**Kick-off: two-armed robot on a column**

Our customer supplies equipment to builders of small assembly and laboratory machines. They want a ready-made pair of lightweight seven-axis robot arms on a column. Some builders will take the arms off and mount them on their own frames. We plan for 100 sets a year.

What it must do:
- Each arm carries 3 kg, with the load's centre up to 100 mm in front of the tool face. It holds that load stretched out level for as long as asked.
- Reach from the shoulder's centre to the tool face: at least 530 mm.
- Every joint turns at 130 deg/s or more. The elbow folds by at least 135 deg, for work close to the stand.
- Limbs are at most 100 mm across between joints, with no cables outside them.
- When power fails or the stop button is pressed, every joint holds its load, without relying on software.

Where it goes:
- Indoors, dry. Shoulders 800 to 1,000 mm above the floor, standing area at most 800 mm square, whole set at most 100 kg.
- It stands free with both arms stretched forward and loaded, and takes a 200 N push at shoulder height. For full-speed work it bolts to the floor.

What it connects to:
- Tool face to ISO 9409-1-50-4-M6, with 24 V, 2 A and CAN beside it.
- A small camera near the tool, on two 4 mm holes 20 mm apart. It counts as part of the load.
- The customer's cabinet, through M12 plugs: 48 V, about 1,500 W for the motors of both arms, as well as control and tool supplies and the stop button's contacts.

An arm must go back on its mount in the same position. A joint's wearing parts and electronics must be replaceable with hand tools and a puller.

Aim for a build cost of 20,000 euros a set, and no more than 50,000 euros of tooling in all.

# The design

**What the shoulder has to hold**

The worst static case is an arm stretched out level. With the load 100 mm off the tool face, its centre lies about 0.68 m from the shoulder lift axis: 3 x 9.81 x 0.68 = 20 N m. About 7 kg of arm beyond that axis, centred some 0.3 m out, adds 7 x 9.81 x 0.3 = 21. So the shoulder holds about 41 N m. As there is no time limit, that must lie within rated torque, not peak.

For the elbow pair the bad case is the upper arm's roll with the elbow bent square, about 20 N m. The wrist sees about 6.

I give the two shoulder joints 48 N m rated, the upper arm roll and elbow 24, and the last three 7.8. One joint size throughout would be simpler to stock. But the bought parts of the large joint weigh 0.89 kg, against 0.57 and 0.36 for the smaller two. Large joints everywhere would add about 9 N m at the shoulder, which makes 50 against 48 before any shell grows. So there are three sizes of one design.

**An elbow that folds**

Roll and bend joints alternate. The first three axes cross, so the shoulder acts as a ball joint. From there it is 308 mm to the elbow and 202 mm to the wrist bend. The tool axis stands 75 mm beyond that, and the tool face 45 mm out along it. In line this gives 510 + √(75² + 45²) = 597 mm.

If the elbow axis crossed the limbs, tubes of 80 and 70 mm folded by 135 deg would collide unless one of them stopped about 90 mm short of the axis. The forearm can't, as its roll drive starts 46 mm out. The upper arm would hang on a flat cheek for 90 of the 146 mm between its roll joint and the elbow. I set the elbow axis 54 mm to one side of both limbs instead. The elbow then folds to 154 deg, one way only.

At the wrist, two 69 mm barrels stand square to each other, with their axes 75 mm apart. The price is a wrist whose last two axes don't cross, which makes the controller's arithmetic harder, and a bend limited to 100 deg, past which the tool barrel's dome would meet the forearm.

Both arms are the same arm, not mirror images. Mirrored arms would need nine casting patterns instead of six, as the upper arm fork, elbow barrel and wrist are handed.

**A joint with a hole through it**

Cables must stay inside, so every joint on their way needs an open centre. A planetary gearbox has its sun wheel there. A strain wave gear leaves room for a hollow shaft and gives 100:1 in one stage, so 150 deg/s at the shoulder is 2,500 rpm at the motor. I buy the gear with its crossed roller bearing, which carries the next link alone. The frameless motor, spring-applied brake and dual encoder are bought too.

From the front, each joint has gear, motor, brake, encoder and drive board. The steel rotor shaft has a 13 mm bore. Inside it a fixed-to-the-output tube, 12 mm outside and 10 inside, keeps cables off the spinning shaft and carries the output's angle to the encoder.

With the drives in the cabinet, the first bore would have to pass 18 phase leads for the six joints beyond it. At 1.8 mm each they fill 46 of its 79 mm², before brakes and encoders, and they must still twist. With a board in each joint, three leads pass, of 2.4, 2.3 and 2.9 mm: 15 mm².

The brakes hold 110, 55 and 25 N m at the outputs, against 41, 20 and 6. Brake coils and gate drivers have a supply rail of their own. The stop button cuts that rail and the motor rail through two channels, so the brakes close whatever the boards' processors do.

**Joining round limbs without flanges**

An outside bolting flange on the 90 mm shoulder tube would need at least 11 mm more for M3 heads, over the 100 mm limit. So each of the first three roll joints wears a ring on its case and a hub on its output. Each sits inside a tube and is held by a row of countersunk radial M3 screws: 24 in the first joint, 12 in the upper arm's roll and 8 in the forearm's. The row holds by friction. Ring and hub are therefore only 0.02 mm under the nominal bore, so that the screws can draw the tube down on them.

The first joint needs the most screws. With an arm straight out sideways its hub takes about 53 N m of tilt, and I estimate that twelve screws would slip at 55 at the loosest fit. 55 / 53 = 1.04 leaves nothing for moving the load. So hub and ring there have 24 each. Drawing the tube down takes about the same force in all, shared by twice as many screws, so each row holds at least 2 x 55 = 110 N m. In the ring they stand on both sides of the screws that hold it to the gear.

A bend joint sits in a barrel, and its output is screwed to a paddle on one side. A second cheek would cover the end where the board is reached. In the shoulder, twelve M4 at 5 kN on a 42 mm circle hold 12 x 5,000 x 0.15 x 0.021 = 189 N m, above the brake's 110.

**Two hundred of each, and little tooling**

The forks and barrel links are curved, hollow and closed round, so a cutter can't reach inside. Die-casting tools for six shapes, at a rough 20,000 euros each, would take more than twice the tooling budget. I sand cast them in A356-T6, with 1 deg of draft on the barrels and at least 1.5 mm of stock in the machined bores, then mill and powder coat them.

Covers and caps are printed in PA12 and painted, which needs no moulds. Bases and shoulder flanges are turned from 6061. Rings, hubs, motor housings and tool flanges are turned from 7075, because they are small and carry threads or close fits. Rotor shafts are 42CrMo4, ground on their seats.

**A stand that doesn't tip**

Column and beam are sawn from one 100 mm slotted extrusion, whose core holes take M10 threads. The foot is a 700 mm square steel plate, 15 mm thick: 0.7 x 0.7 x 0.015 x 7,850 = 58 kg. Its rubber feet stand 640 mm apart.

With 86 kg of robot and 6 kg of load, the foot resists 92 x 9.81 x 0.32 = 289 N m. The arms use 2 x 41 = 82, which leaves 207, or 230 N at 900 mm. A 12 mm plate would leave 190 N, too little. Four holes for M12 anchors serve full-speed work.

**Building and servicing it**

Each joint is built and run in on the bench. Only stator and magnets are bonded. Gear, brake and encoder come off with keys and a puller, and the board unplugs and lifts off three screws. Going back, the gear's cam must be warmed, and the encoder rings and ball bearings need a press.

The stand goes together first. Each base gets its first joint on the bench, is plugged through its open underside, and goes on to its flange with a spigot, a dowel and six M8. The arm is then built outward, link by link, with the harness plugged and tied at each board. Caps and covers go on last. Dowels and key pins let each joint in one way only, and notches at six seams set the encoders' zero.

Two grey cables per arm enter through glands in the base and end in M12 plugs. At the other end an M8 socket sits on the side of the tool barrel, so no cable inside the arm twists with the last axis.

**Against the brief**

- 3 kg, held without limit: met on torque (41 of 48, 20 of 24, 6 of 7.8 N m). With an arm straight out sideways the first hub's screw row takes about 53 N m of tilt, and I estimate that it slips at 110 at the loosest fit. Before release, the first joint's rows in hub and ring must hold under test. The motors' heat at a standstill isn't shown: winding temperatures in the closed joints must be worked out.
- Reach: met, 597 mm against 530.
- Speed: designed for 150 deg/s at the shoulder and 180 elsewhere; to be tested under load.
- Elbow fold: met, 154 deg against 135.
- Limbs: met, 90 mm at most of 100 allowed, cables inside.
- Holding on power loss or stop: met on brake torque (110, 55 and 25 N m against 41, 20 and 6); the stop circuit is to be tested.
- Height and standing area: met, 900 mm (800 to 1,000) and 700 mm square (800).
- Mass: met. My budget is 86 kg; a tally of the pieces comes nearer 90, of 100 allowed.
- Standing free: met, 230 N against 200. A full-speed stop of both arms asks more, hence the anchors.
- Tool face, tool supply and camera holes: met, with four M6 on a 50 mm circle, 24 V at 2 A with CAN, and two 4 mm holes 20 mm apart.
- Supply: met. Each arm's motor rail is limited to 16 A at 48 V, about 1,500 W for two. The second M12 plug brings the control and tool supplies; the stop button's contacts drop the cabinet's contactors.
- Refitting an arm: not shown. Spigot and dowel have up to 0.13 and 0.04 mm of play, so the tool face can shift by 0.065 + (0.065 + 0.02) / 58 x 597 = 0.94 mm either way. The customer must say what is allowed; for less, the base needs a second dowel.
- Repair with hand tools and a puller: met for the drive boards; missed for gear, ball bearings, brake and encoder, which come off that way but need heat or a press to go back. Spare gears come with output tube and dowels pressed in, spare rotors with bearings and front plate on, and spare encoders with their bearing. That leaves the cam and the encoder rings. Before release, a draw bolt that seats them cold must be made and proven on a joint; its pull, and what it bears on at each end, are still to be worked out. The model doesn't have it yet.
- Indoor use: met with painted, anodised or plain metal and ungasketed caps.
- Build cost and tooling: not costed. Like arms, sand castings, printed covers and stock extrusion serve them. Quotes must be set against the 20,000 and 50,000 euros before release.

Three points stay open. No joint has a hard stop, so the controller alone keeps the ranges; stops must be added to the model. In a crash a screw row can slip before the brake does, and the arm must then be zeroed again; the customer must be asked whether that will do, or the row made stronger. The leads twist by up to 170 deg each way inside 10 mm bores, and their life is to be tested.

design.py (build123d, millimetres) builds the pieces and their assembly, and ends with product, the parts list, where each made piece names the folder of its shop programs. Its other words: bodies: what moves as one, the first standing still; joins: how the copies of a body hold; joints: a tree, each at 0 in the pose drawn; couples: gears, screws, belts and cables; cables: drawn only; order: each copy with the way it comes from, and how far; show: about six seconds of the product at work; yearly: how many are made in a year; spec: the ratings, loads, sizes and flows of such a product; drives: what moves each axis; tools: tool points with their payload; tolerances: datums, sizes and fits that matter, by piece. Part 1 of 3:

FILE: design.py
"""Dual seven-axis lightweight robot arm on a column: two like arms, each for a payload of 3 kg, with a brake in every joint."""

import math
from collections import defaultdict
from dataclasses import dataclass
from functools import cache

from build123d import *


# ---------------------------------------------------------------- stand
SHOULDER_HEIGHT = 900
PROFILE, SLOT_PITCH = 100, 50
SLOT_MOUTH, SLOT_LIP, SLOT_WIDTH, SLOT_DEPTH = 8.2, 4, 20, 13
CORE_HOLE, CORE_BOSS, PROFILE_WALL = 8.5, 22, 3
BEAM_LENGTH = 130
SLOT_NUTS = (-24, 24)
FOOT, FOOT_THICK, FOOT_CORNER = 700, 15, 30  # stands free with both arms loaded and stretched
PAD_PITCH, PAD_D, PAD_THICK = 640, 40, 3  # its rubber feet
ANCHOR_PITCH, ANCHOR_HOLE = 560, 14  # four M12 take the feet's place where it works at full speed
FOOT_TOP = PAD_THICK + FOOT_THICK
FOOT_BREAK, EDGE_BREAK = 0.5, 0.3  # on cut edges that a hand meets: the foot's, and those of beam and base
COLUMN_LENGTH = SHOULDER_HEIGHT - PROFILE / 2 - FOOT_TOP
TIE_HEIGHTS = {"Lower cable tie": 435, "Upper cable tie": 545}
FLANGE_D, FLANGE_THICK = 164, 20
BASE_D, BASE_RIM, BASE_FLARE, BASE_BLEND = 140, 13, 42, 30
BASE_PCD, BASE_SCREWS, BASE_SEAT, BASE_NOTCH = 116, 6, 17, 15
BASE_SPIGOT, BASE_SPIGOT_HIGH = 100, 3
BASE_DOWEL, BASE_DOWEL_LONG, BASE_DOWEL_PROUD, BASE_DOWEL_HOLE = 6, 16, 6, 6.03  # the base goes back in one position only
INLET_AT, INLET_FACE, INLET_SIDE, INLET_SPOT = 14, 59, 12.5, 23  # the two cable glands under each base
POWER_CABLE, BUS_CABLE = 6.4, 4.5
TIED_POWER, TIED_BUS = (42, 53.4), (13, 52.4)  # where the lower tie holds one arm's cables against the column's back

# ---------------------------------------------------------------- axes
SHOULDER = 215  # base face to axis 2
UPPER_ARM, ELBOW_OFFSET, FOREARM, WRIST_OFFSET = 308, 54, 202, 75
SEAM_1, SEAM_3, SEAM_5 = 88, 162, 116  # roll seams, from the base face, axis 2 and axis 4
SEAM_GAP, ROW_PITCH = 0.5, 20
TOOL_FACE, TOOL_THICK, TOOL_PROUD = 45, 15, 6
TOOL_D, TOOL_PCD, TOOL_RECESS, TOOL_PIN = 63, 50, 31.5, 6  # ISO 9409-1-50-4-M6
TOOL_THREAD_DEEP, TOOL_PIN_DEEP = 9, 7
OUTLET_AT, OUTLET_FACE, OUTLET_SPOT, OUTLET_THREAD = 47, 33.5, 12, 8  # the tool's M8 socket, on the paddle's side of the tool barrel
DOME_HIGH = 11
LUG_TIP, BRACKET_THICK, BRACKET_WIDE, BRACKET_LONG, BRACKET_SCREWS, BRACKET_SCREW_Y = 45, 11, 26, 58, 14, 29
POSE = {"right": (104, 79, -5, 82, 2, 62, 0), "left": (-1, 83, 2, 70, -3, 77, 0)}
# The offsets end two ranges: the elbow folds one way only, and past 100 the tool dome would meet the forearm fork. The controller keeps the arms off the stand.
RANGES = ((-170, 170), (-120, 120), (-170, 170), (-20, 154), (-170, 170), (-100, 100), (-175, 175))

# ---------------------------------------------------------------- joint modules (z from the output face to the rear)
FIT, CLOSE_FIT = 0.03, 0.01  # clearances, off the shaft: of a pilot, and of the output tube in its bearing
RING_FIT = 0.02  # of a ring or hub in its tube: so close that the radial screws draw the tube down on it, and the row holds by friction
SPIGOT_FIT, FLAT_FIT = 0.08, 0.1  # of the base in its flange, and across two flats
PRESS, RING_PRESS, TUBE_PRESS = 0.01, 0.02, 0.04  # interference of a bearing or dowel; of cam, front plate and motor's encoder ring; at both ends of the output tube
BOSS_HIGH, BOSS_PILOT = 2.5, 1.5  # the output stands this far out of the gear, and enters its mate this far
PILOT_CORNER, PILOT_LEAD = 0.5, 0.2  # in a cast fork: the radius in that pilot's corner, which the output's chamfer clears, and its lead-in
OUTPUT_THICK, CUP_FROM, TEETH, GEAR_THREAD = 7, 5, 7, 7
SHOULDER_RING, PLATE, PLATE_PILOT, CASE_FLANGE = 10, 1.5, 1.5, 4
BEARING_BORE, BEARING_D, BEARING_WIDE, BEARING_BOSS, SPRING_LONG = 17, 26, 5, 29.6, 1.5  # 6803
SHAFT_BORE, SHAFT_END, SHAFT_FLATS, ROTOR_SEAT, CODE_SEAT = 13, 16, 15, 19.5, 14.8
CAM_BORE, CAM_HUB, CAM_LONG, CAM_SCREWS_AT, SEAL_D, SEAL_WIDE = 16.5, 24, 18, 11.5, 18, 3  # lengths from the gear's rear face
CAM_FLATS, CAM_SLOT, SET_SCREW_LONG, DOG_D, DOG_LONG = 14.8, 2.4, 4, 2, 1  # two slots across the shaft, and the ISO 4028 dog points that stand in them
TUBE_BORE, TUBE_D, TUBE_HEAD, TUBE_HEAD_LONG = 10, 12, 19, 4
TUBE_LEAD, TUBE_LEAD_ANGLE = 1.3, 20  # the cone that opens the seal's lip
TUBE_BEARING_D, TUBE_BEARING_WIDE = 18, 4  # 6701
END_TURNS, LEADS_NOTCH = 2.5, 8
BRAKE_LONG, BRAKE_BORE, BRAKE_SINK, FIXING_PCD = 9, 21, 1, 40
BRAKE_PILOT, ENCODER_PILOT, REAR_PILOT_DEEP = 32, 43, 1.2  # the brake's spigot in the housing, and the encoder's skirt on the brake
DISC_STOP, DISC_SEAT, DISC_FLOAT = -1, 3.5, (0.7, 0.5)  # behind the housing: the disc's flats begin and end; its hub is free by this much, forward and back
TUBE_BEARING_AT, CODE_FACE, TUBE_END, BOARD_AT = 6.2, 12, 14.2, 16.5  # behind the housing: the output tube's bearing, the encoder rings' faces, the tube's end, the drive board
CODE_LIP, CODE_GAP = 0.8, 0.8
BOARD_D, BOARD_BORE, BOARD_THICK, BOARD_HOLE, BOARD_TURN = 56, 12, 1.6, 2.7, 20
NECK_FLAT, MOTOR_FLAT, NECK_STEP = 21, -23.5, (17, -12.5)  # the leads pass the board's edge here
TIE_AT, TIE_WIDE, TIE_THICK, TIE_HIGH, TIE_SLOT = 9.9, 1.8, 0.8, 3.4, (1.1, 2.2)
BOARD_TIES = {"Power tie": (TIE_AT, 11.6), "Control tie": (-TIE_AT, 4.4)}  # across the board from its bore, and between the two slots
PICO_LOCK, PICO_LOCK_FINE, DF52 = (2, 4, 7.7, 2), (1.5, 3.85, 6.2, 2), (0.8, 2.3, 2.9, 1.75)  # Molex and Hirose sockets: pitch, width beside the poles, depth, height
SOCKET_KINDS = {"Bus socket": (PICO_LOCK, 6), "Pair socket": (PICO_LOCK, 2), "Quad socket": (PICO_LOCK, 4), "Motor socket": (PICO_LOCK_FINE, 9),
                "Control socket": (DF52, 10), "Encoder socket": (DF52, 6), "Brake socket": (DF52, 2)}
SOCKETS = {  # each one's piece, the x and y of its mouth, the way it looks, and whether it lies under the board
    "J1": ("Bus socket", 18, -2.5, 0, False), "J2": ("Pair socket", -5.2, 16.5, 270, False), "J3": ("Quad socket", 7.2, 15.7, 270, False),
    "J4": ("Motor socket", -19.5, -2.8, 180, False), "J5": ("Control socket", 13.5, -17.6, 0, False), "J6": ("Control socket", 0, -12.9, 90, False),
    "J7": ("Encoder socket", -8.5, -21.5, 270, True), "J8": ("Brake socket", 7, -21.5, 270, True),
}
CABLE_HOLE, BUSH_FLANGE, BUSH_RECESS, BUSH_RECESS_DEEP = 12, 18, 18.5, 1.1
DOWEL, DOWEL_LONG, DOWEL_DEEP, DOWEL_HOLE = 3, 8, 4.5, 3.02  # one in the gear's output, fitted in a reamed hole, and one in its flange
KEY_LONG, KEY_PROUD, KEY_WAY, KEY_WAY_OUT = 6, 1.2, 3.1, 0.6  # a radial pin in each mount ring and hub; the width of its way, and of the hole for the flange's dowel
ZERO_NOTCH, ZERO_LONG, ZERO_SUNK = 3, 4, 0.5  # at a joint's zero, a gauge pin of 3 drops into a notch on each side of its seam
WASHER_D, WASHER_THICK = 9, 0.8  # captive, under the M4 output screws
CAP_THICK, CAP_SKIN, COVER_SKIN, COVER_GAP = 4.5, 2, 3, 0.3
STOCK, DRAFT = 2, 1  # machining stock and draft of the castings
PITCH = {2: 0.4, 2.5: 0.45, 3: 0.5, 4: 0.7, 6: 1, 8: 1.25, 10: 1.5}
CLEAR = {2: 2.4, 2.5: 2.9, 3: 3.4, 4: 4.5, 6: 6.6, 8: 9, 10: 11}


@dataclass(frozen=True)
class Module:
    """One size of joint module, and the shells that go round it."""

    size: int  # of the strain wave gear
    flange: int
    gear: int  # the gear's length
    seat: int  # its flange's front face
    cup: float
    boss: int
    out_pcd: int
    out_screw: int
    out_screws: int
    floor: int  # what the output screws clamp
    screws: int  # in the mount ring, along the axis
    stator: int
    rotor: int
    stack: int
    offset: int  # output face to the middle plane of a barrel link
    paddle: float  # middle plane to the paddle's back
    cap_screws: int
    rated: float
    peak: int
    speed: int
    brake: float
    brake_d: int

    body = property(lambda m: m.flange - 12)
    pcd = property(lambda m: m.flange - 5.5)
    ring = property(lambda m: m.flange + 4)
    barrel = property(lambda m: m.flange + 11)
    tube = property(lambda m: m.flange + 12)
    room = property(lambda m: m.flange + 0.6)  # the bore that lets the flange in
    window = property(lambda m: m.flange - 3)
    post_pcd = property(lambda m: m.window - 13)
    cap_pcd = property(lambda m: m.flange + 4.2)
    race_to = property(lambda m: m.seat - 9)  # where the output bearing ends
    gear_pilot = property(lambda m: m.body - 8)
    row = property(lambda m: m.seat - SHOULDER_RING / 2)
    seam = property(lambda m: m.row - ROW_PITCH / 2)
    hub_row = property(lambda m: m.row - ROW_PITCH)
    stack_from = property(lambda m: m.gear + 6)
    stack_to = property(lambda m: m.stack_from + m.stack)
    rear_bearing = property(lambda m: m.stack_to + 1)  # it lies within the stator's end turns
    notch = property(lambda m: m.stack_to - 0.5)  # floor of the way out for the motor's leads
    web = property(lambda m: m.stack_to + END_TURNS + 0.5)  # inner face of the housing's rear wall
    back = property(lambda m: m.rear_bearing + BEARING_WIDE + SPRING_LONG)
    board = property(lambda m: m.back + BOARD_AT)
    top = property(lambda m: m.board + BOARD_THICK)
    rim = property(lambda m: m.board + 4)


# The gear sets have the cups and ratings of Harmonic Drive's CSG-20-100 (52 and 107 N m, more than its motor gives), CSF-17-100 and CSF-14-100.
LARGE = Module(20, 78, 36, 23, 51, 52, 42, 4, 12, 9, 12, 62, 40, 13, 30, 52, 8, 48, 82, 150, 1.1, 60)
MEDIUM = Module(17, 68, 34, 20, 43, 44, 32, 4, 8, 7, 12, 51, 32, 10, 27, 52, 8, 24, 54, 180, 0.55, 48)
SMALL = Module(14, 58, 31, 16, 35.6, 34, 24, 3, 8, 4, 8, 42, 27, 6, 27, 44, 6, 7.8, 28, 180, 0.25, 45)
CASE_SCREWS, RATIO = 4, 100
ROWS = {LARGE: (24, 7.5, 30), MEDIUM: (12, 0, 7.5), SMALL: (8, 0, 11.25)}  # screws in each radial row, the first one's angle, and that of the flange's dowel; the first joint takes the most tilt
TWIST = {LARGE: 180, MEDIUM: 180, SMALL: 0}  # how a fork is turned against the link before it, at the roll joint's zero
ROLL_ZERO, BEND_ZERO = {LARGE: 0, MEDIUM: 180, SMALL: 180}, 80  # where the zero notches lie: round a fork's tube from its scoop, and round a barrel from the straight arm
TOOL_OUTPUT = TOOL_FACE - TOOL_THICK + BOSS_PILOT  # output face of module 7, along its axis
TOOL_RIM = SMALL.board + 3.5  # where the tool barrel ends under its dome

# ---------------------------------------------------------------- the flowing links
# A row is one section: centre x, y; heading; half width; z of bottom, widest line and top; fullness below and above.
ROUND = 0.552
PADDLES = {LARGE: (SHOULDER - SEAM_1, 0), MEDIUM: (UPPER_ARM - SEAM_3, ELBOW_OFFSET), SMALL: (FOREARM - SEAM_5, 0)}
FORK_SKIN = {
    LARGE: [(-6, 0, 0, 45, -45, 0, 45, ROUND, ROUND), (19, 0, 0, 45, -45, 0, 45, ROUND, ROUND), (32, 0, 0, 44.5, -45, 0, 43, ROUND, 0.56),
            (45, 0, 0, 42.5, -45, -3, 31, 0.56, 0.6), (57, 0, 0, 40, -45.5, -13, 11, 0.58, 0.68), (69, 0, 0, 38.5, -47, -26, -11, 0.62, 0.82),
            (82, 0, 0, 39.5, -49, -31, -24.5, 0.66, 0.95), (96, 0, 0, 41, -51, -32, -26.5, 0.7, 0.97), (118, 0, 0, 43.5, -52, -32, -26.5, 0.74, 0.97),
            (*PADDLES[LARGE], 0, 43.5, -52, -32, -26.5, 0.74, 0.97)],
    MEDIUM: [(-6, 0, 0, 40, -40, 0, 40, ROUND, ROUND), (25, 0, 0, 40, -40, 0, 40, ROUND, ROUND), (64, 0, 3, 40, -40, 0, 40, 0.56, 0.6),
             (90, -1, 10, 39.5, -39, 0, 39, 0.56, 0.63), (102, 1.5, 17, 38, -38.5, -3, 32, 0.55, 0.68), (108, 13, 26, 32.5, -39, -15, 8, 0.55, 0.8),
             (114, 24, 35, 29.5, -42, -26, -16, 0.58, 0.92), (123, 34, 43, 32, -49, -29, -23.5, 0.7, 0.97),
             (140, 47, 50, 39, -52, -29, -23.5, 0.82, 0.97), (*PADDLES[MEDIUM], 50, 39, -52, -29, -23.5, 0.82, 0.97)],
    SMALL: [(-6, 0, 0, 35, -35, 0, 35, ROUND, ROUND), (16, 0, 0, 35, -35, 0, 35, ROUND, ROUND), (23, 0, 0, 34.5, -35, 0, 34, ROUND, 0.57),
            (30, 0, 0, 32.5, -35, -2, 25, 0.56, 0.72), (38, 0, 0, 29.5, -35.5, -11, 7, 0.58, 0.85), (46, 0, 0, 27.5, -37, -22, -13, 0.62, 0.92),
            (53, 0, 0, 28, -39, -27, -22, 0.66, 0.95), (64, 0, 0, 30.5, -42, -28.5, -23.5, 0.72, 0.97), (80, 0, 0, 34, -44, -28.5, -23.5, 0.78, 0.97),
            (*PADDLES[SMALL], 0, 34, -44, -28.5, -23.5, 0.78, 0.97)],
}
FORK_ROOM = {
    LARGE: [(-24, 0, 0, 39, -39, 0, 39, ROUND, ROUND), (13, 0, 0, 39, -39, 0, 39, ROUND, ROUND), (28, 0, 0, 40.5, -41, 0, 39.3, ROUND, ROUND),
            (41, 0, 0, 39, -41, -3, 28.5, 0.56, 0.59), (53, 0, 0, 36, -41.3, -13, 9, 0.56, 0.66), (65, 0, 0, 33, -42.4, -25, -13, 0.58, 0.8),
            (77, 0, 0, 28, -44, -35, -31.5, 0.62, 0.88), (86, 0, 0, 21, -45.3, -39.5, -36.5, 0.66, 0.82), (97, 0, 0, 16, -46, -41.5, -38, 0.68, 0.8)],
    MEDIUM: [(-24, 0, 0, 34, -34, 0, 34, ROUND, ROUND), (13, 0, 0, 34, -34, 0, 34, ROUND, ROUND), (32, 0, 0, 36, -36, 0, 36, ROUND, ROUND),
             (64, 0, 3, 36, -36, 0, 36, 0.56, 0.6), (87, -1, 10, 35.5, -35, 0, 35, 0.56, 0.62), (98, -0.5, 16, 32.5, -34.3, -3, 27, 0.54, 0.66),
             (105, 8.5, 24, 24.5, -34, -14, 2, 0.53, 0.76), (111, 19, 34, 17, -35.5, -28, -24, 0.54, 0.84), (119, 29, 42, 15, -41, -34.5, -31, 0.6, 0.85),
             (129, 39, 48, 13, -44, -37, -33, 0.7, 0.8)],
    SMALL: [(-24, 0, 0, 29, -29, 0, 29, ROUND, ROUND), (14, 0, 0, 29, -29, 0, 29, ROUND, ROUND), (20, 0, 0, 29, -30, 0, 28, ROUND, 0.56),
            (25, 0, 0, 28.5, -31, -4, 16, 0.56, 0.72), (32, 0, 0, 25, -31, -12, -3, 0.55, 0.84), (40, 0, 0, 19.5, -32, -23.5, -19, 0.55, 0.88),
            (47, 0, 0, 16.5, -33.3, -29.5, -27.5, 0.6, 0.88), (54, 0, 0, 15, -35.3, -32, -29.7, 0.66, 0.85), (65, 0, 0, 13, -38, -33, -30, 0.7, 0.8)],
}
NECK_SKIN = {
    LARGE: [(0, 0, 0, 35, -22, 0, 44, 0.74, 0.8), (42, 0, 0, 36, -22, 0, 44, 0.64, 0.7), (62, 0, 0, 37.5, -24, 0, 43, 0.56, 0.63),
            (88, 0, 0, 41, -35, 0, 41, 0.56, 0.58), (114, 0, 0, 40.7, -40, 0, 40.3, 0.56, 0.56), (138, 0, 0, 40, -40, 0, 40, ROUND, ROUND),
            (SEAM_3 + 6, 0, 0, 40, -40, 0, 40, ROUND, ROUND)],
    MEDIUM: [(0, 0, -62, 27, -19, 0, 42, 0.78, 0.8), (12.5, -19, -56, 23.5, -19, 0, 42, 0.72, 0.76), (21.5, -33, -42, 25, -21, 0, 39, 0.66, 0.7),
             (29, -46.5, -24, 32.5, -26, 0, 36, 0.62, 0.64), (41, -53, -13, 35.3, -33, 0, 35, 0.58, 0.59), (56, -ELBOW_OFFSET, -3, 35, -35, 0, 35, 0.56, 0.56),
             (80, -ELBOW_OFFSET, 0, 35, -35, 0, 35, ROUND, ROUND), (SEAM_5 + 6, -ELBOW_OFFSET, 0, 35, -35, 0, 35, ROUND, ROUND)],
    SMALL: [(0, -3, 0, 22, -20, 0, 39, 0.82, 0.82), (36, -3, 0, 22, -21, 0, 39, 0.8, 0.8), (54, -3, 0, 22, -24, 0, 35, 0.78, 0.78),
            (WRIST_OFFSET, -3, 0, 22, -27, 0, 28, 0.78, 0.78)],
}
NECK_ROOM = {
    LARGE: [(16, 0, 0, 29, -4, 0, 40, 0.7, 0.74), (44, 0, 0, 31, -5, 0, 40, 0.64, 0.69), (64, 0, 0, 33.4, -19, 0, 39, 0.56, 0.62),
            (89, 0, 0, 37, -30.5, 0, 37, 0.56, 0.58), (114, 0, 0, 36.7, -36, 0, 36.3, 0.56, 0.56), (130, 0, 0, 36, -36, 0, 36, ROUND, ROUND),
            (142, 0, 0, 32.5, -32.5, 0, 32.5, ROUND, ROUND), (SEAM_3 + 24, 0, 0, 32.5, -32.5, 0, 32.5, ROUND, ROUND)],
    MEDIUM: [(5.5, -9, -60, 19.5, -4, 0, 38, 0.7, 0.76), (14, -22, -54, 19.3, -4, 0, 37.6, 0.7, 0.74), (21.7, -33, -42, 20.7, -5, 0, 35, 0.64, 0.69),
             (30.3, -46.5, -24, 27.3, -19, 0, 32, 0.6, 0.63), (42, -53, -13, 31, -29, 0, 31, 0.57, 0.58),
             (56, -ELBOW_OFFSET, -3, 31, -31, 0, 31, 0.56, 0.56), (84, -ELBOW_OFFSET, 0, 31, -31, 0, 31, ROUND, ROUND),
             (96, -ELBOW_OFFSET, 0, 27.5, -27.5, 0, 27.5, ROUND, ROUND), (SEAM_5 + 24, -ELBOW_OFFSET, 0, 27.5, -27.5, 0, 27.5, ROUND, ROUND)],
    SMALL: [(14, -4, 0, 17, -8, 0, 35, 0.75, 0.8), (36, -4, 0, 17, -8, 0, 35, 0.75, 0.78), (54, -4, 0, 17, -14, 0, 31, 0.75, 0.76),
            (68, -4, 0, 17, -18, 0, 26, 0.75, 0.76)],
}
LUG = [(WRIST_OFFSET + 6, 30, 0, 13, -29, 0, 29, 0.9, 0.9), (WRIST_OFFSET + 28, 30, 0, 13, -22, 0, 22, 0.9, 0.9),
       (WRIST_OFFSET + LUG_TIP + 4, 30, 0, 13, -13, 0, 13, 0.9, 0.9)]
NECK_HEADING = {LARGE: 0, MEDIUM: -60, SMALL: 0}
BLEND = 6  # where a neck meets its barrel
DISH_AT, DISH_LEAN, DISH_LONG, DISH_WIDE, DISH_DEEP = (39, 0, 4.5), 23, 44, 36, 3.5  # the hollow in the forearm fork's scoop: its middle, and the half axes of its ellipsoid
HUMP = {LARGE: (17, 19, 17, 4), SMALL: (15, 16, 13, 4)}  # ribbed cable hump on a cover: from the axis, half length, half width, height


# ---------------------------------------------------------------- drawing aids
def polar(radius, angle):
    return radius * math.cos(math.radians(angle)), radius * math.sin(math.radians(angle))


def circle(pcd, count, start=0):
    """The (x, y) of evenly spaced holes."""
    return [polar(pcd / 2, start + 360 * k / count) for k in range(count)]


def lean(length, angle=DRAFT):
    return abs(length) * math.tan(math.radians(angle))


def corners(points):
    """An outline of (r, z) corners as (point, radius of the arc that leads to it). A third number rounds its corner, or, if negative, chamfers it."""
    out = []
    for k, (r, z, *size) in enumerate(points):
        here = Vector(r, z)
        if not size:
            out.append(((r, z), 0))
            continue
        before, after = ((Vector(*points[j % len(points)][:2]) - here).normalized() for j in (k - 1, k + 1))
        back = -size[0] if size[0] < 0 else size[0] / math.tan(math.radians(before.get_angle(after)) / 2)
        turn = max(size[0], 0) * math.copysign(1, after.cross(before).Z)
        out += [(tuple(here + before * back)[:2], 0), (tuple(here + after * back)[:2], turn)]
    return out


def half_section(points):
    """The face in the XZ plane that a turned piece is revolved from."""
    edges, path = [], corners(points)
    for (a, _), (b, radius) in zip(path[-1:] + path, path):
        a, b = Vector(a[0], 0, a[1]), Vector(b[0], 0, b[1])
        if radius:
            sag = abs(radius) - math.sqrt(radius**2 - (b - a).length ** 2 / 4)
            edges.append(Edge.make_three_point_arc(a, (a + b) / 2 + Vector((b - a).Z, 0, (a - b).X).normalized() * math.copysign(sag, radius), b))
        else:
            edges.append(Edge.make_line(a, b))
    return Face(Wire(edges))


def turned(points):
    """A solid of revolution about Z."""
    return Solid.revolve(half_section(points), 360, Axis.Z)


def quarters(row):
    """The four curves of a row's section, from the top down its left side and up its right. They lean in from the widest line by the draft."""
    x, y, heading, half, bottom, widest, top, below, above = row
    plane = Plane((x, y, widest), x_dir=(*polar(1, heading + 90), 0), z_dir=(*polar(1, heading), 0))
    curves = []
    for side, high, full, way in ((1, top - widest, above, 1), (1, bottom - widest, below, -1), (-1, bottom - widest, below, 1), (-1, top - widest, above, -1)):
        poles = [(0, high), (side * half * full, high), (side * (half - lean(high * (full - ROUND), 4)), high * full), (side * half, 0)]
        curves.append(Edge.make_bezier(*(plane.from_local_coords(p) for p in poles[::way])))
    return curves


def sections(rows, count=26):
    """Faces at even steps, on curves that pass through the rows and never overshoot them."""
    steps = [math.dist((*a[:2], a[6] / 2), (*b[:2], b[6] / 2)) for a, b in zip(rows, rows[1:])]
    rates = [[(v - u) / h for u, v in zip(a, b)] for a, b, h in zip(rows, rows[1:], steps)]
    slopes = [rates[0], *([2 * p * q / (p + q) if p * q > 0 else 0 for p, q in zip(a, b)] for a, b in zip(rates, rates[1:])), rates[-1]]
    faces = []
    for i in range(count):
        s, k = i * sum(steps) / (count - 1), 0
        while k < len(steps) - 1 and s > steps[k]:
            s, k = s - steps[k], k + 1
        t, h = s / steps[k], steps[k]
        row = [(1 + 2 * t) * (1 - t) ** 2 * a + t * (1 - t) ** 2 * h * p + t * t * (3 - 2 * t) * b + t * t * (t - 1) * h * q
               for a, b, p, q in zip(rows[k], rows[k + 1], slopes[k], slopes[k + 1])]
        faces.append(Face(Wire(quarters(row))))
    return faces


def on_x(x, y=0, way=1):
    """A place on a line along X, with its Z along that line."""
    return Pos(x, y, 0) * Rot(0, 90 * way, 0)


TOOL_AXIS = Pos(WRIST_OFFSET, TOOL_OUTPUT, 0) * Rot(90, 0, 0)  # output face of module 7 in the wrist
TOOL_MODULE = TOOL_AXIS * Rot(0, 0, 180)  # its case is turned so that the board's sockets face the neck
TUBE_ENDS = {LARGE: (SEAM_3, 0, MEDIUM), MEDIUM: (SEAM_5, -ELBOW_OFFSET, SMALL)}  # a barrel link's seam, and the module there


def seams(part, first, second):
    """The edges along which two bodies of a part meet."""
    return [e for e in part.edges() if all(b.shell().distance_to(e @ t) < 0.01 for b in (first, second) for t in (0.3, 0.7))]


@cache
def fork_skin(m):
    """A roll tube that is scooped away and flows into a round paddle on one side."""
    last = FORK_SKIN[m][-1]
    side = quarters(last)[2:]
    nose = Face(Wire([*side, Edge.make_line(side[1] @ 1, side[0] @ 0)]))
    with BuildPart() as skin:
        loft(sections(FORK_SKIN[m]))
        revolve(nose, Axis((*PADDLES[m], 0), (0, 0, 1)), 180)
        if m is SMALL:
            slope = Plane(Pos(DISH_AT) * Rot(0, -DISH_LEAN, 0) * Pos(DISH_WIDE - DISH_DEEP, 0, 0) * Rot(90, 0, 0))
            with BuildSketch(slope):
                Ellipse(DISH_WIDE, DISH_LONG)
                split(bisect_by=Plane.YZ)
            revolve(axis=Axis(slope.origin, slope.y_dir), mode=Mode.SUBTRACT)
    return skin.part


def barrel_outline(m):
    """A bend joint's barrel, drafted both ways from the middle plane, longer than it ends up."""
    r, low, high = m.barrel / 2, -m.offset - 8, m.rim - m.offset + 10
    return [(0, low), (r - lean(low), low), (r, 0), (r - lean(high), high), (0, high)]


@cache
def barrel_skin(m):
    """A barrel with the neck that leads to the next roll tube, or, at the wrist, to the tool barrel."""
    barrel, neck = turned(barrel_outline(m)), Solid.make_loft([f.outer_wire() for f in sections(NECK_SKIN[m], 22 if m in TUBE_ENDS else 8)])
    with BuildPart() as skin:
        add([barrel, neck])
        fillet(seams(skin.part, barrel, neck), BLEND)
        if m is SMALL:
            tool = TOOL_AXIS * turned([(0, -20), (m.barrel / 2, -20), (m.barrel / 2, TOOL_RIM + 10), (0, TOOL_RIM + 10)])
            add(tool)
            fillet(seams(skin.part, tool, neck), BLEND / 2)
            loft(sections(LUG, 5))
    return skin.part


# ---------------------------------------------------------------- holes and seats (a hole's mouth is its origin, and it runs to -Z)
CUT = Mode.SUBTRACT
ON_TOP = (Align.CENTER, Align.CENTER, Align.MIN)
FLIP = Rot(180, 0, 0)


def hole(d, depth, above=1):
    return turned([(0, above), (0, -depth), (d / 2, -depth), (d / 2, above)])


def tapped(d, depth):
    """A blind thread, with the tap drill three pitches deeper."""
    core, floor = (d - PITCH[d]) / 2, -depth - 3 * PITCH[d]
    return turned([(0, 1), (0, floor - lean(core, 20)), (core, floor), (core, -depth), (d / 2, -depth), (d / 2, 1)])


def chamfered(d, depth, size):
    """A flat-bottomed bore with a chamfer at its mouth."""
    return turned([(0, 1), (0, -depth), (d / 2, -depth), (d / 2, -size), (d / 2 + size + 1, 1)])


def reamed(d, depth):
    """A blind pin hole, with the drill 1.5 deeper."""
    core, floor = round(d - 0.2, 1) / 2, -depth - 1.5
    return turned([(0, 1), (0, floor - lean(core, 20)), (core, floor), (core, -depth), (d / 2, -depth), (d / 2, 1)])


def countersunk(d, mouth, depth):
    r = CLEAR[d] / 2
    return turned([(0, 1), (0, -depth), (r, -depth), (r, r - mouth / 2), (mouth / 2 + 1, 1)])


def groove(wide, depth):
    """A way in from an end face, round at the origin and open along +X."""
    return hole(wide, depth) + Solid.make_box(wide + 1, wide, depth + 1, Plane((0, -wide / 2, -depth)))


def spots(points, z=0, down=False):
    """Places at (x, y) on a level, looking up or down."""
    return [Pos(x, y, z) * (FLIP if down else Rot()) for x, y in points]


def row(m, radius, z):
    """The places of a row of radial screws, looking outward."""
    count, start, _ = ROWS[m]
    return [Rot(0, 0, start + 360 * k / count) * Pos(radius, 0, z) * Rot(0, 90, 0) for k in range(count)]


def key_angle(m):
    """A key pin stands between two screws of its row, a quarter turn on from the flange's dowel."""
    return 90 + ROWS[m][2]


def key_place(m, z):
    return Rot(0, 0, key_angle(m)) * Pos(m.ring / 2, 0, z) * Rot(0, 90, 0)


def seam_grooves(m, fork, turned_by=0):
    """The key's way and the zero notch on one side of a roll seam, each as its place, width and depth."""
    z, look, angle = (m.seam - SEAM_GAP / 2, Rot(), ROLL_ZERO[m]) if fork else (m.seam + SEAM_GAP / 2, FLIP, ROLL_ZERO[m] + TWIST[m] - turned_by)
    return [(Rot(0, 0, key_angle(m)) * Pos(m.ring / 2 + KEY_WAY_OUT, 0, z) * Rot(0, 0, 180) * look, KEY_WAY, (ROW_PITCH + DOWEL + SEAM_GAP) / 2),
            (Rot(0, 0, angle) * Pos(m.tube / 2 - ZERO_SUNK, 0, z) * look, ZERO_NOTCH, ZERO_LONG)]


def bend_notch(m, fork):
    """The zero notch of a bend joint, in the paddle's rim or in the barrel's."""
    at, z, look = (PADDLES[m], BOSS_PILOT, Rot()) if fork else ((0, 0), BOSS_HIGH, FLIP)
    return Pos(*at, z - m.offset) * Rot(0, 0, BEND_ZERO) * Pos(m.barrel / 2 - 2 * ZERO_SUNK, 0, 0) * look, ZERO_NOTCH, ZERO_LONG


def grooves(*some):
    return [place * groove(wide, depth) for place, wide, depth in some]


def mount_holes(m):
    return circle(m.pcd, m.screws, 180 / m.screws)


def case_holes(m):
    return circle(m.pcd, CASE_SCREWS)


def output_holes(m):
    return circle(m.out_pcd, m.out_screws, 180 / m.out_screws)


def dowel_hole(m):
    return [(m.out_pcd / 2, 0)]


def flange_dowel(m):
    return [polar(m.pcd / 2, ROWS[m][2])]


def post_holes(m):
    return circle(m.post_pcd, 3)


def cap_holes(m):
    return circle(m.cap_pcd, m.cap_screws, 180 / m.cap_screws)


BOARD_HOLES = circle(FIXING_PCD, 3, 30)  # as brake, encoder and board lie; they are turned in the housing, so that the leads face the neck
BRAKE_HOLES, ENCODER_HOLES = circle(FIXING_PCD, 3, 90), circle(FIXING_PCD, 3)
REAR_TURN = Rot(0, 0, BOARD_TURN)
CORES = [(x * SLOT_PITCH / 2, y * SLOT_PITCH / 2) for x, y in ((1, 1), (-1, 1), (-1, -1), (1, -1))]
ANCHORS, PADS = ([(x * pitch / SLOT_PITCH, y * pitch / SLOT_PITCH) for x, y in CORES] for pitch in (ANCHOR_PITCH, PAD_PITCH))
ROW_SINK, ROW_MOUTH = 0.2, 7.1  # the radial screws' heads lie this far under the skin
FACE_MARGIN, FACE_CORNER = 2, 3  # room round a barrel on its paddle, and the radius at the paddle's root
LEAD_IN, POST_THREAD = 0.4, 6


def paddle_place(m):
    """The output face of a bend module, in its fork."""
    return Pos(*PADDLES[m], -m.offset) * Rot(0, 0, FORK_SKIN[m][-1][2])


def hub_place(m):
    """The output face of a roll module, in the fork that it turns."""
    return on_x(m.seam, 0, -1)


def barrel_place(m):
    """A bend module in its barrel."""
    return Pos(0, 0, -m.offset) * Rot(0, 0, NECK_HEADING[m])


def tube_place(m):
    """The roll module at the far end of a barrel link."""
    seam, y, inner = TUBE_ENDS[m]
    return on_x(seam + inner.seam, y, -1)


def roll_seat(m):
    """What is cut from a tube's end for a roll module."""
    end, deep = m.seam + SEAM_GAP / 2, m.gear + PLATE + CASE_FLANGE + 4
    return turned([(0, end - 12), (m.tube / 2 + 3, end - 12), (m.tube / 2 + 3, end), (m.ring / 2, end, -LEAD_IN), (m.ring / 2, m.seat),
                   (m.room / 2, m.seat), (m.room / 2, deep), (0, deep)])


def barrel_seat(m, rim, front=BOSS_HIGH):
    """What is cut from a barrel: both ends, the bore, and the shoulder with its pilot."""
    wide, ring = m.barrel / 2 + BLEND + 1, m.seat - SHOULDER_RING
    mouth = [(m.room / 2, front)] if front == BOSS_HIGH else [(TOOL_D / 2 + 0.5, front), (TOOL_D / 2 + 0.5, BOSS_HIGH), (m.room / 2, BOSS_HIGH)]
    return turned([(0, front - 16), (wide, front - 16), (wide, front), *mouth, (m.room / 2, ring), (m.body / 2, ring), (m.body / 2, m.seat, -LEAD_IN),
                   (m.room / 2, m.seat), (m.room / 2, rim, -0.3), (wide, rim), (wide, rim + 14), (0, rim + 14)])


# ---------------------------------------------------------------- cast links
@cache
def fork_room(m):
    """The core of a fork, with its prints through the tube's end and the paddle's window."""
    r, floor, out = m.window / 2 - STOCK, -m.floor - STOCK * 0.75, m.offset - m.paddle - 12
    with BuildPart() as room:
        loft(sections(FORK_ROOM[m]))
        add(paddle_place(m) * turned([(0, out), (r - lean(out - floor, 2), out), (r, floor, 2.5), (0, floor)]))
    return room.part


def barrel_core(m, front, rim):
    """The core of one barrel with its prints; these taper away from the middle plane."""
    bore, pilot = m.room / 2 - STOCK * 0.75, m.body / 2 - STOCK
    return turned([(0, front - 18), (pilot - 1, front - 18), (pilot, front), (pilot, m.seat + STOCK), (bore, m.seat + STOCK, 2), (bore, rim), (bore - 1, rim + 18), (0, rim + 18)])


TOOL_FRONT = BOSS_PILOT - TOOL_THICK + TOOL_PROUD


@cache
def barrel_room(m):
    with BuildPart() as room:
        loft(sections(NECK_ROOM[m], 26 if m in TUBE_ENDS else 8))
        add(barrel_place(m) * barrel_core(m, BOSS_HIGH, m.rim))
        if m is SMALL:
            add(TOOL_AXIS * barrel_core(m, TOOL_FRONT, TOOL_RIM))
    return room.part


def make_fork(m):
    """Sits on a roll module's hub, and carries the next bend module's output on its paddle."""
    end, hub_front, face = m.seam - SEAM_GAP / 2, m.hub_row - 5, m.barrel / 2 + FACE_MARGIN
    with BuildPart() as fork:
        add(fork_skin(m))
        add(fork_room(m), mode=CUT)
        with Locations(hub_place(m)):  # the seat on the hub, and its row of screws
            add(turned([(0, end + 10), (0, hub_front), (m.ring / 2, hub_front), (m.ring / 2, end, -LEAD_IN), (m.tube / 2 + 3, end), (m.tube / 2 + 3, end + 10)]), mode=CUT)
            with Locations(row(m, m.tube / 2, m.hub_row)):
                add(countersunk(3, ROW_MOUTH, 6), mode=CUT)
            add(grooves(*seam_grooves(m, fork=True)), mode=CUT)
        with Locations(paddle_place(m)):
            add(turned([(0, 0), (m.boss / 2, 0, PILOT_CORNER), (m.boss / 2, BOSS_PILOT, -PILOT_LEAD), (face, BOSS_PILOT, FACE_CORNER), (face, 80), (0, 80)]), mode=CUT)  # face and pilot
            with Locations(Pos(0, 0, -m.floor)):
                add(hole(m.window, 30, 0), mode=CUT)
            add(hole(CABLE_HOLE, m.floor + 1), mode=CUT)
            add(hole(BUSH_RECESS, BUSH_RECESS_DEEP), mode=CUT)
            with Locations(output_holes(m)):
                add(hole(CLEAR[m.out_screw], m.floor + 1), mode=CUT)
            with Locations(dowel_hole(m)):
                add(hole(DOWEL_HOLE, m.floor + 1), mode=CUT)
            with Locations(spots(post_holes(m), -m.floor, down=True)):
                add(tapped(2.5, POST_THREAD), mode=CUT)
        add(grooves(bend_notch(m, fork=True)), mode=CUT)
    return fork.part


def make_barrel_link(m):
    """Houses a bend module in its barrel, and the next module in its tube or, at the wrist, in the tool barrel."""
    barrels = [(barrel_place(m), m.rim, BOSS_HIGH)] + [(TOOL_MODULE, TOOL_RIM, TOOL_FRONT)] * (m is SMALL)
    with BuildPart() as link:
        add(barrel_skin(m))
        add(barrel_room(m), mode=CUT)
        for place, rim, front in barrels:
            with Locations(place):
                add(barrel_seat(m, rim, front), mode=CUT)
                with Locations(spots(mount_holes(m), m.seat)):
                    add(hole(CLEAR[3], SHOULDER_RING + 1), mode=CUT)
                with Locations(spots(flange_dowel(m), m.seat)):
                    add(hole(KEY_WAY, SHOULDER_RING + 1), mode=CUT)
                with Locations(spots(cap_holes(m), rim)):
                    add(tapped(2, 5), mode=CUT)
        add(grooves(bend_notch(m, fork=False)), mode=CUT)
        if m in TUBE_ENDS:
            inner = TUBE_ENDS[m][2]
            with Locations(tube_place(m)):
                add(roll_seat(inner), mode=CUT)
                with Locations(row(inner, inner.tube / 2, inner.row)):
                    add(countersunk(3, ROW_MOUTH, 6), mode=CUT)
                add(grooves(*seam_grooves(inner, fork=False)), mode=CUT)
        else:
            with Locations(LUG_FACE):  # the lug's seat for the bracket
                Box(60, 60, 10, align=ON_TOP, mode=CUT)
                with Locations(BRACKET_HOLES):
                    add(tapped(4, 8), mode=CUT)
            with Locations(TOOL_AXIS * Pos(LUG_TIP, 0, TOOL_FRONT) * FLIP):
                Box(30, 60, 10, align=ON_TOP, mode=CUT)
            with Locations(OUTLET):
                add(hole(OUTLET_THREAD, 7), mode=CUT)
                Cylinder(OUTLET_SPOT / 2, 3, align=ON_TOP, mode=CUT)
    return link.part


OUTLET = Pos(WRIST_OFFSET, TOOL_OUTPUT - OUTLET_AT, -OUTLET_FACE) * FLIP
LUG_FACE = Pos(WRIST_OFFSET + LUG_TIP, BRACKET_SCREW_Y, 0) * Rot(0, 90, 0)
BRACKET_HOLES = [(-BRACKET_SCREWS / 2, 0), (BRACKET_SCREWS / 2, 0)]
BRACKET_END = TOOL_FACE - TOOL_PROUD - BRACKET_SCREW_Y
CAMERA_HOLES = [(0, -22), (0, -42)]
BRACKET_CORNER, BRACKET_SINK = 5, 7


def make_bracket():
    """Stands on the lug, clear of the tool barrel, and takes a camera."""
    with BuildPart() as bracket:
        with BuildSketch():
            with Locations((0, BRACKET_END - BRACKET_LONG / 2)):
                RectangleRounded(BRACKET_WIDE, BRACKET_LONG, BRACKET_CORNER)
        extrude(amount=BRACKET_THICK)
        with Locations(spots(BRACKET_HOLES, BRACKET_THICK)):
            CounterBoreHole(CLEAR[4] / 2, 4, BRACKET_SINK)
        with Locations(CAMERA_HOLES):
            Hole(2)
    return bracket.part


# ---------------------------------------------------------------- printed covers
def hump(part_top, size):
    """Three ribs side by side, under which the cables turn; the middle one stands highest."""
    start, long, wide, high = size
    with BuildPart() as ribs:
        for y, part in ((-0.6 * wide, 0.7), (0, 1), (0.6 * wide, 0.7)):
            loft(sections([(-start - long * u, y, 0, 0.42 * wide * f, part_top - 7, part_top - 4, part_top - 3 + (3 + high) * part * f * fall, ROUND, ROUND)
                           for u, f, fall in ((0.9, 0.5, 0.1), (0.4, 1, 0.75), (-0.2, 1, 1), (-0.9, 0.5, 0.6))], 8))
    return ribs.part


POST_D, POST_FLOOR = 8.4, 3.5


def make_paddle_cover(m):
    """Closes the window in a paddle, flush with its skin. It stands on three posts."""
    skin = paddle_place(m).inverse() * fork_skin(m)
    with BuildPart() as cover:
        with Locations(Pos(0, 0, -m.floor)):
            add(hole(m.window - 2 * COVER_GAP, 30, 0))
        add(skin, mode=Mode.INTERSECT)
        if m is LARGE:
            add(FLIP * hump(m.paddle - m.offset, HUMP[m]))
        add(Pos(0, 0, COVER_SKIN) * skin, mode=CUT)
        for x, y in post_holes(m):
            add(Pos(x, y, -m.floor) * hole(POST_D, 30, 0) & Pos(0, 0, COVER_SKIN / 2) * skin)
        with Locations(spots(post_holes(m), -m.floor)):
            add(hole(CLEAR[2.5], 10), mode=CUT)
        with Locations(spots(post_holes(m), -m.floor - POST_FLOOR)):
            add(hole(5.2, 30, 0), mode=CUT)
    return cover.part


CAP_FLOOR, CAP_NOTCH, CAP_SPIGOT = 1.5, 4.6, 1.5


def cap_notches(m):
    """The screws' heads lie in notches of a cap's rim."""
    with BuildPart() as notches:
        with BuildSketch(Plane.XY.offset(CAP_FLOOR)):
            with PolarLocations(m.cap_pcd / 2 + 3, m.cap_screws, 180 / m.cap_screws):
                SlotCenterToCenter(6, CAP_NOTCH)
        extrude(amount=DOME_HIGH)
        with Locations(cap_holes(m)):
            Cylinder(CLEAR[2] / 2, 2 * CAP_FLOOR + 1)
    return notches.part


def make_cap(m):
    r, spigot = m.barrel / 2 - lean(m.rim - m.offset), m.room / 2 - COVER_GAP
    with BuildPart() as cap:
        revolve(half_section([(0, CAP_THICK - CAP_SKIN), (spigot - 1.5, CAP_THICK - CAP_SKIN, 1), (spigot - 1.5, -CAP_SPIGOT), (spigot, -CAP_SPIGOT, -0.5), (spigot, 0),
                              (r, 0), (r, CAP_THICK, 1.5), (0, CAP_THICK)]), Axis.Z)
        add(cap_notches(m), mode=CUT)
    return cap.part


def make_dome():
    """Closes the tool barrel."""
    m = SMALL
    r, spigot, top = m.barrel / 2, m.room / 2 - COVER_GAP, DOME_HIGH - COVER_SKIN
    with BuildPart() as dome:
        revolve(half_section([(0, 0), (r, 0), (r, DOME_HIGH, DOME_HIGH - 1), (0, DOME_HIGH)]), Axis.Z)
        add(hump(DOME_HIGH, HUMP[m]))
        with Locations(Pos(0, 0, 0.5)):
            add(hole(2 * spigot, 1.7, 0))
        revolve(half_section([(0, -3), (spigot - 1.5, -3), (spigot - 1.5, top, 4), (0, top)]), Axis.Z, mode=CUT)
        add(cap_notches(m), mode=CUT)
    return dome.part


# ---------------------------------------------------------------- turned pieces of the modules
def housing_outline(m):
    front, shoulder, recess = m.gear + PLATE, m.stator / 2 - 0.75, m.back - REAR_PILOT_DEEP
    return [(m.stator / 2, front, -LEAD_IN), (m.flange / 2, front, -0.3), (m.flange / 2, front + CASE_FLANGE, -0.3), (m.body / 2, front + CASE_FLANGE),
            (m.body / 2, m.back, -0.5), (BRAKE_PILOT / 2, m.back, -0.2), (BRAKE_PILOT / 2, recess), (BEARING_D / 2, recess, -0.1),
            (BEARING_D / 2, m.rear_bearing, -LEAD_IN), (shoulder, m.rear_bearing), (shoulder, m.stack_to), (m.stator / 2, m.stack_to)]


def leads_notch(m):
    """The centre of the notch's round end, where the motor's leads come out of the housing; it opens along -X."""
    return REAR_TURN * Pos(-m.stator / 2 + 0.5, SOCKETS["J4"][2], m.back)


FIXING_THREAD = 5.5


def make_housing(m):
    """Holds the stator and the rear bearing, and centres the brake in a recess."""
    with BuildPart() as housing:
        revolve(half_section(housing_outline(m)), Axis.Z)
        with BuildSketch(Plane.XY.offset(m.rear_bearing)):  # room for the end turns
            Circle(m.stator / 2 - 0.75)
            Circle(BEARING_BOSS / 2, mode=CUT)
        extrude(amount=m.web - m.rear_bearing, mode=CUT)
        with Locations(case_holes(m)):
            Hole(CLEAR[3] / 2)
        with Locations(REAR_TURN):
            with Locations(spots(BRAKE_HOLES, m.back)):
                add(tapped(2.5, FIXING_THREAD), mode=CUT)
        with BuildSketch(Plane(leads_notch(m))):
            SlotCenterPoint((-4, 0), (0, 0), LEADS_NOTCH)
        extrude(amount=m.notch - m.back, mode=CUT)
    return housing.part


def front_plate_outline(m):
    g, gear_pilot, case_pilot, hub, bore = m.gear, (m.gear_pilot + RING_PRESS) / 2, (m.stator + RING_PRESS) / 2, BEARING_BOSS / 2, (BEARING_D - PRESS) / 2
    front, rear = g - PLATE_PILOT, g + PLATE + PLATE_PILOT
    return [(bore - 1.5, front), (gear_pilot, front, -0.3), (gear_pilot, g), (m.flange / 2, g), (m.flange / 2, g + PLATE, -0.3), (case_pilot, g + PLATE),
            (case_pilot, rear, -0.3), (hub, rear), (hub, g + BEARING_WIDE), (bore, g + BEARING_WIDE, -0.3), (bore, g), (bore - 1.5, g)]


def make_front_plate(m):
    """Centres the motor on the gear, and holds the front bearing. Both pilots and the bore are cut in one chucking, and all three fit tight."""
    with BuildPart() as plate:
        revolve(half_section(front_plate_outline(m)), Axis.Z)
        with Locations(case_holes(m)):
            Hole(CLEAR[3] / 2)
    return plate.part


def shaft_flats(m):
    """The slots for the wave generator's set screws, walled at both ends, and the flats in the brake disc: from, to, and across."""
    screws = m.gear - CAM_SCREWS_AT
    return (screws - CAM_SLOT / 2, screws + CAM_SLOT / 2, CAM_FLATS), (m.back + DISC_STOP, m.back + DISC_SEAT, SHAFT_FLATS - FLAT_FIT)


def shaft_front(m):
    return m.gear - CAM_LONG + SEAL_WIDE + 0.5


def shaft_outline(m):
    a, (c, d, _) = shaft_front(m), shaft_flats(m)[1]
    cam, seat, disc, code = (CAM_BORE + RING_PRESS) / 2, (BEARING_BORE + PRESS) / 2, (SHAFT_END - FIT) / 2, (CODE_SEAT + RING_PRESS) / 2
    shoulder, collar, end = m.gear + BEARING_WIDE, ROTOR_SEAT / 2, d + CODE_HUB
    return [(SHAFT_BORE / 2, a), (cam, a, -0.3), (cam, m.gear), (seat, m.gear + 0.3), (seat, shoulder), (collar, shoulder), (collar, shoulder + 0.3), (collar + 1.2, shoulder + 0.3),
            (collar + 1.2, m.stack_from), (collar, m.stack_from), (collar, m.rear_bearing, -0.3), (seat, m.rear_bearing), (seat, c, -0.2),
            (disc, c), (disc, d, -0.2), (code, d), (code, end, -0.3), (SHAFT_BORE / 2, end)]


CODE_HUB = 2.4  # the length of an encoder ring's seat


def make_rotor_shaft(m):
    with BuildPart() as shaft:
        revolve(half_section(shaft_outline(m)), Axis.Z)
        for start, end, across in shaft_flats(m):
            with Locations([(0, side * (across / 2 + 2), start) for side in (-1, 1)]):
                Box(SHAFT_END, 4, end - start, align=ON_TOP, mode=CUT)
    return shaft.part


def tube_end(m):
    return m.back + TUBE_END


def output_tube_outline(m):
    head, r = (TUBE_HEAD + TUBE_PRESS) / 2, (TUBE_D - CLOSE_FIT) / 2
    return [(TUBE_BORE / 2, 0, -0.8), (head, 0), (head, TUBE_HEAD_LONG, -LEAD_IN), (r, TUBE_HEAD_LONG), (r, tube_end(m) - TUBE_LEAD),
            (r - lean(TUBE_LEAD, TUBE_LEAD_ANGLE), tube_end(m)), (TUBE_BORE / 2, tube_end(m), -0.2)]


def make_output_tube(m):
    """Guards the cables from the rotor, and takes the output's angle to the rear. Its head is pressed into the output, and its far end slides in a ball bearing."""
    with BuildPart() as tube:
        revolve(half_section(output_tube_outline(m)), Axis.Z)
    return tube.part

def mount_ring_outline(m):
    r, front = (m.ring - RING_FIT) / 2, m.seat - SHOULDER_RING
    return [(m.body / 2, front, -0.3), (r, front, -0.3), (r, m.seat, -LEAD_IN), (m.body / 2, m.seat, -LEAD_IN)]


def make_mount_ring(m):
    """Takes the first row of radial screws."""
    with BuildPart() as ring:
        revolve(half_section(mount_ring_outline(m)), Axis.Z)
        with Locations(mount_holes(m)):
            Hole(CLEAR[3] / 2)
        with Locations(row(m, m.ring / 2, m.row)):
            add(hole(3, (m.ring - m.body) / 2 + 1), mode=CUT)
        with Locations(flange_dowel(m)):
            Hole(KEY_WAY / 2)
        with Locations(key_place(m, m.row)):
            add(reamed(DOWEL - PRESS, KEY_LONG - KEY_PROUD), mode=CUT)
    return ring.part


HUB_RIM = 10.5


def hub_outline(m):
    r, front, rear = (m.ring - RING_FIT) / 2, m.hub_row - 5, min(m.hub_row + 4, 0.7)
    web = [(m.ring / 2 - HUB_RIM, z, -0.3) if z == min(-m.floor, front) else (m.ring / 2 - HUB_RIM, z) for z in (-m.floor, front)]
    return [(CABLE_HOLE / 2, -m.floor, -0.3), *web, (r, front, -LEAD_IN), (r, rear, -0.3), (r - 3, rear),
            (r - 3, BOSS_PILOT, -0.3), (m.boss / 2, BOSS_PILOT, -0.3), (m.boss / 2, 0), (BUSH_RECESS / 2, 0), (BUSH_RECESS / 2, -BUSH_RECESS_DEEP), (CABLE_HOLE / 2, -BUSH_RECESS_DEEP, -0.3)]


def make_output_hub(m):
    """Takes the second row of radial screws."""
    with BuildPart() as hub:
        revolve(half_section(hub_outline(m)), Axis.Z)
        with Locations(output_holes(m)):
            Hole(CLEAR[m.out_screw] / 2)
        with Locations(dowel_hole(m)):
            Hole(DOWEL_HOLE / 2)
        with Locations(row(m, m.ring / 2, m.hub_row)):
            add(tapped(3, 7), mode=CUT)
        with Locations(key_place(m, m.hub_row)):
            add(reamed(DOWEL - PRESS, KEY_LONG - KEY_PROUD), mode=CUT)
    return hub.part


TOOL_HOLES, TOOL_PIN_HOLE = circle(TOOL_PCD, 4, 45), [(TOOL_PCD / 2, 0)]
FLANGE_FACE = BOSS_PILOT - TOOL_THICK
TOOL_RECESS_DEEP = -FLANGE_FACE - SMALL.floor


def tool_flange_outline():
    return [(0, FLANGE_FACE), (TOOL_D / 2, FLANGE_FACE, -0.5), (TOOL_D / 2, BOSS_PILOT, -0.3), (0, BOSS_PILOT)]


def make_tool_flange():
    """The face is ISO 9409-1-50-4-M6. The screws' heads lie under the recess's clear depth of 6, and the tool's holes are blind."""
    with BuildPart() as flange:
        revolve(half_section(tool_flange_outline()), Axis.Z)
        for place, d, deep in ((Pos(0, 0, FLANGE_FACE) * FLIP, TOOL_RECESS, TOOL_RECESS_DEEP), (Pos(0, 0, BOSS_PILOT), SMALL.boss, BOSS_PILOT)):
            with Locations(place):
                add(chamfered(d, deep, LEAD_IN), mode=CUT)
        with Locations(spots(TOOL_HOLES, FLANGE_FACE, down=True)):
            add(tapped(6, TOOL_THREAD_DEEP), mode=CUT)
        with Locations(spots(TOOL_PIN_HOLE, FLANGE_FACE, down=True)):
            add(reamed(TOOL_PIN, TOOL_PIN_DEEP), mode=CUT)
        with Locations(output_holes(SMALL)):
            Hole(CLEAR[SMALL.out_screw] / 2)
        with Locations(dowel_hole(SMALL)):
            Hole(DOWEL_HOLE / 2)
    return flange.part


def make_drive_board():
    with BuildPart() as board:
        with BuildSketch() as outline:
            Circle(BOARD_D / 2)
            with Locations((NECK_FLAT + BOARD_D / 2, 0), (MOTOR_FLAT - BOARD_D / 2, 0), Vector(NECK_STEP) + (BOARD_D / 2, -BOARD_D / 2)):
                Rectangle(BOARD_D, BOARD_D, mode=CUT)
            fillet(outline.vertices().sort_by_distance((*NECK_STEP, 0))[0], 2)
            Circle(BOARD_BORE / 2, mode=CUT)
            with Locations([(side * span / 2, y) for y, span in BOARD_TIES.values() for side in (-1, 1)]):
                RectangleRounded(*TIE_SLOT, 0.5, mode=CUT)
            with Locations(BOARD_HOLES):
                Circle(BOARD_HOLE / 2, mode=CUT)
        extrude(amount=BOARD_THICK)
    return board.part


# ---------------------------------------------------------------- base and stand
BASE_TURN = 15
BASE_MODULE = Pos(0, 0, SEAM_1 + LARGE.seam) * FLIP * Rot(0, 0, BASE_TURN)  # module 1 in the base
BASE_GROOVES = seam_grooves(LARGE, fork=False, turned_by=180 + BASE_TURN)
BASE_HOLES, BASE_PIN = circle(BASE_PCD, BASE_SCREWS, 30), [(-BASE_PCD / 2, 0)]
INLETS = [Pos(INLET_FACE, side * INLET_SIDE, INLET_AT) * Rot(0, 90, 0) for side in (-1, 1)]
INLET_THREAD = 12


def base_outline():
    m, spigot = LARGE, (BASE_SPIGOT - SPIGOT_FIT) / 2
    end, seat = SEAM_1 - SEAM_GAP / 2, SEAM_1 + m.seam - m.seat
    return [(spigot - 3, -BASE_SPIGOT_HIGH), (spigot, -BASE_SPIGOT_HIGH, -0.5), (spigot, 0), (BASE_D / 2, 0, -0.5), (BASE_D / 2, BASE_RIM, 3),
            (m.tube / 2, BASE_FLARE, BASE_BLEND), (m.tube / 2, end, -EDGE_BREAK), (m.ring / 2, end, -LEAD_IN), (m.ring / 2, seat), (m.room / 2, seat), (m.room / 2, seat - 5),
            (m.tube / 2 - 3, seat - 8), (m.tube / 2 - 3, BASE_FLARE), (spigot - 3, BASE_FLARE - 14)]


def make_base():
    m = LARGE
    with BuildPart() as base:
        revolve(half_section(base_outline()), Axis.Z)
        with Locations(spots(BASE_HOLES, BASE_SEAT)):
            add(hole(CLEAR[8], BASE_SEAT + 1), mode=CUT)
            Cylinder(BASE_NOTCH / 2, BASE_FLARE, align=ON_TOP, mode=CUT)
        with Locations(spots(BASE_PIN, 0, down=True)):
            add(reamed(BASE_DOWEL_HOLE, BASE_DOWEL_PROUD + 1), mode=CUT)
        with Locations(INLETS):
            add(hole(INLET_THREAD, 18), mode=CUT)
            Cylinder(INLET_SPOT / 2, 20, align=ON_TOP, mode=CUT)
        with Locations(BASE_MODULE):
            with Locations(row(m, m.tube / 2, m.row)):
                add(countersunk(3, ROW_MOUTH, 6), mode=CUT)
            add(grooves(*BASE_GROOVES), mode=CUT)
    return base.part


FLANGE_RECESS, FLANGE_BORE, HEAD_ROOM, M10_MOUTH = 4, 30, 17.5, 23
FLANGE_SEAT = FLANGE_THICK - FLANGE_RECESS


def shoulder_flange_outline():
    return [(FLANGE_BORE / 2, 0), (FLANGE_D / 2, 0, -0.8), (FLANGE_D / 2, FLANGE_THICK, -0.8), (BASE_SPIGOT / 2, FLANGE_THICK, -0.5),
            (BASE_SPIGOT / 2, FLANGE_SEAT), (FLANGE_BORE / 2, FLANGE_SEAT)]


def make_shoulder_flange():
    with BuildPart() as flange:
        revolve(half_section(shoulder_flange_outline()), Axis.Z)
        with Locations(spots(CORES, FLANGE_SEAT)):
            add(countersunk(10, M10_MOUTH, FLANGE_THICK), mode=CUT)
        with Locations(BASE_HOLES):
            Hole(4)
        with Locations(spots(BASE_PIN, FLANGE_THICK)):
            add(reamed(BASE_DOWEL - PRESS, BASE_DOWEL_LONG - BASE_DOWEL_PROUD), mode=CUT)
    return flange.part


def slot_outline(shrink=0):
    """A T-slot, from the profile's face (y = 0) inward."""
    half = [(SLOT_MOUTH / 2 - shrink, 1), (SLOT_MOUTH / 2 - shrink, -SLOT_LIP), (SLOT_WIDTH / 2 - shrink, -SLOT_LIP), (SLOT_WIDTH / 2 - shrink, -SLOT_LIP - 3.5),
            (SLOT_MOUTH / 2 + 0.5 - shrink, -SLOT_DEPTH)]
    return half + [(-x, y) for x, y in reversed(half)]


@cache
def profile_section():
    edge, boss = PROFILE / 2 - PROFILE_WALL, (SLOT_PITCH - CORE_BOSS) / 2
    with BuildSketch() as section:
        RectangleRounded(PROFILE, PROFILE, 4)
        with PolarLocations(0, 4):
            with Locations((-SLOT_PITCH / 2, PROFILE / 2), (SLOT_PITCH / 2, PROFILE / 2)):
                Polygon(*slot_outline()[::-1], align=None, mode=CUT)
            with Locations((edge - 4.5, edge - 4.5)):  # corner voids
                RectangleRounded(9, 9, 2, mode=CUT)
        RectangleRounded(2 * edge, 2 * boss - 4, 3, mode=CUT)
        RectangleRounded(2 * boss - 4, 2 * edge, 3, mode=CUT)
        RectangleRounded(2 * boss + 10, 2 * boss + 10, 6, mode=CUT)
        with Locations(CORES):
            Circle(CORE_HOLE / 2, mode=CUT)
    return section.sketch


CORE_THREAD, BEAM_SINK = 28, 82


def make_profile(length):
    with BuildPart() as bar:
        extrude(profile_section(), amount=length)
        with Locations(spots(CORES, length) + spots(CORES, 0, down=True)):
            add(hole(10, CORE_THREAD), mode=CUT)
    return bar.part


def make_column():
    return make_profile(COLUMN_LENGTH)


BEAM_TOP = Pos(0, PROFILE / 2, BEAM_LENGTH / 2) * Rot(-90, 0, 0)
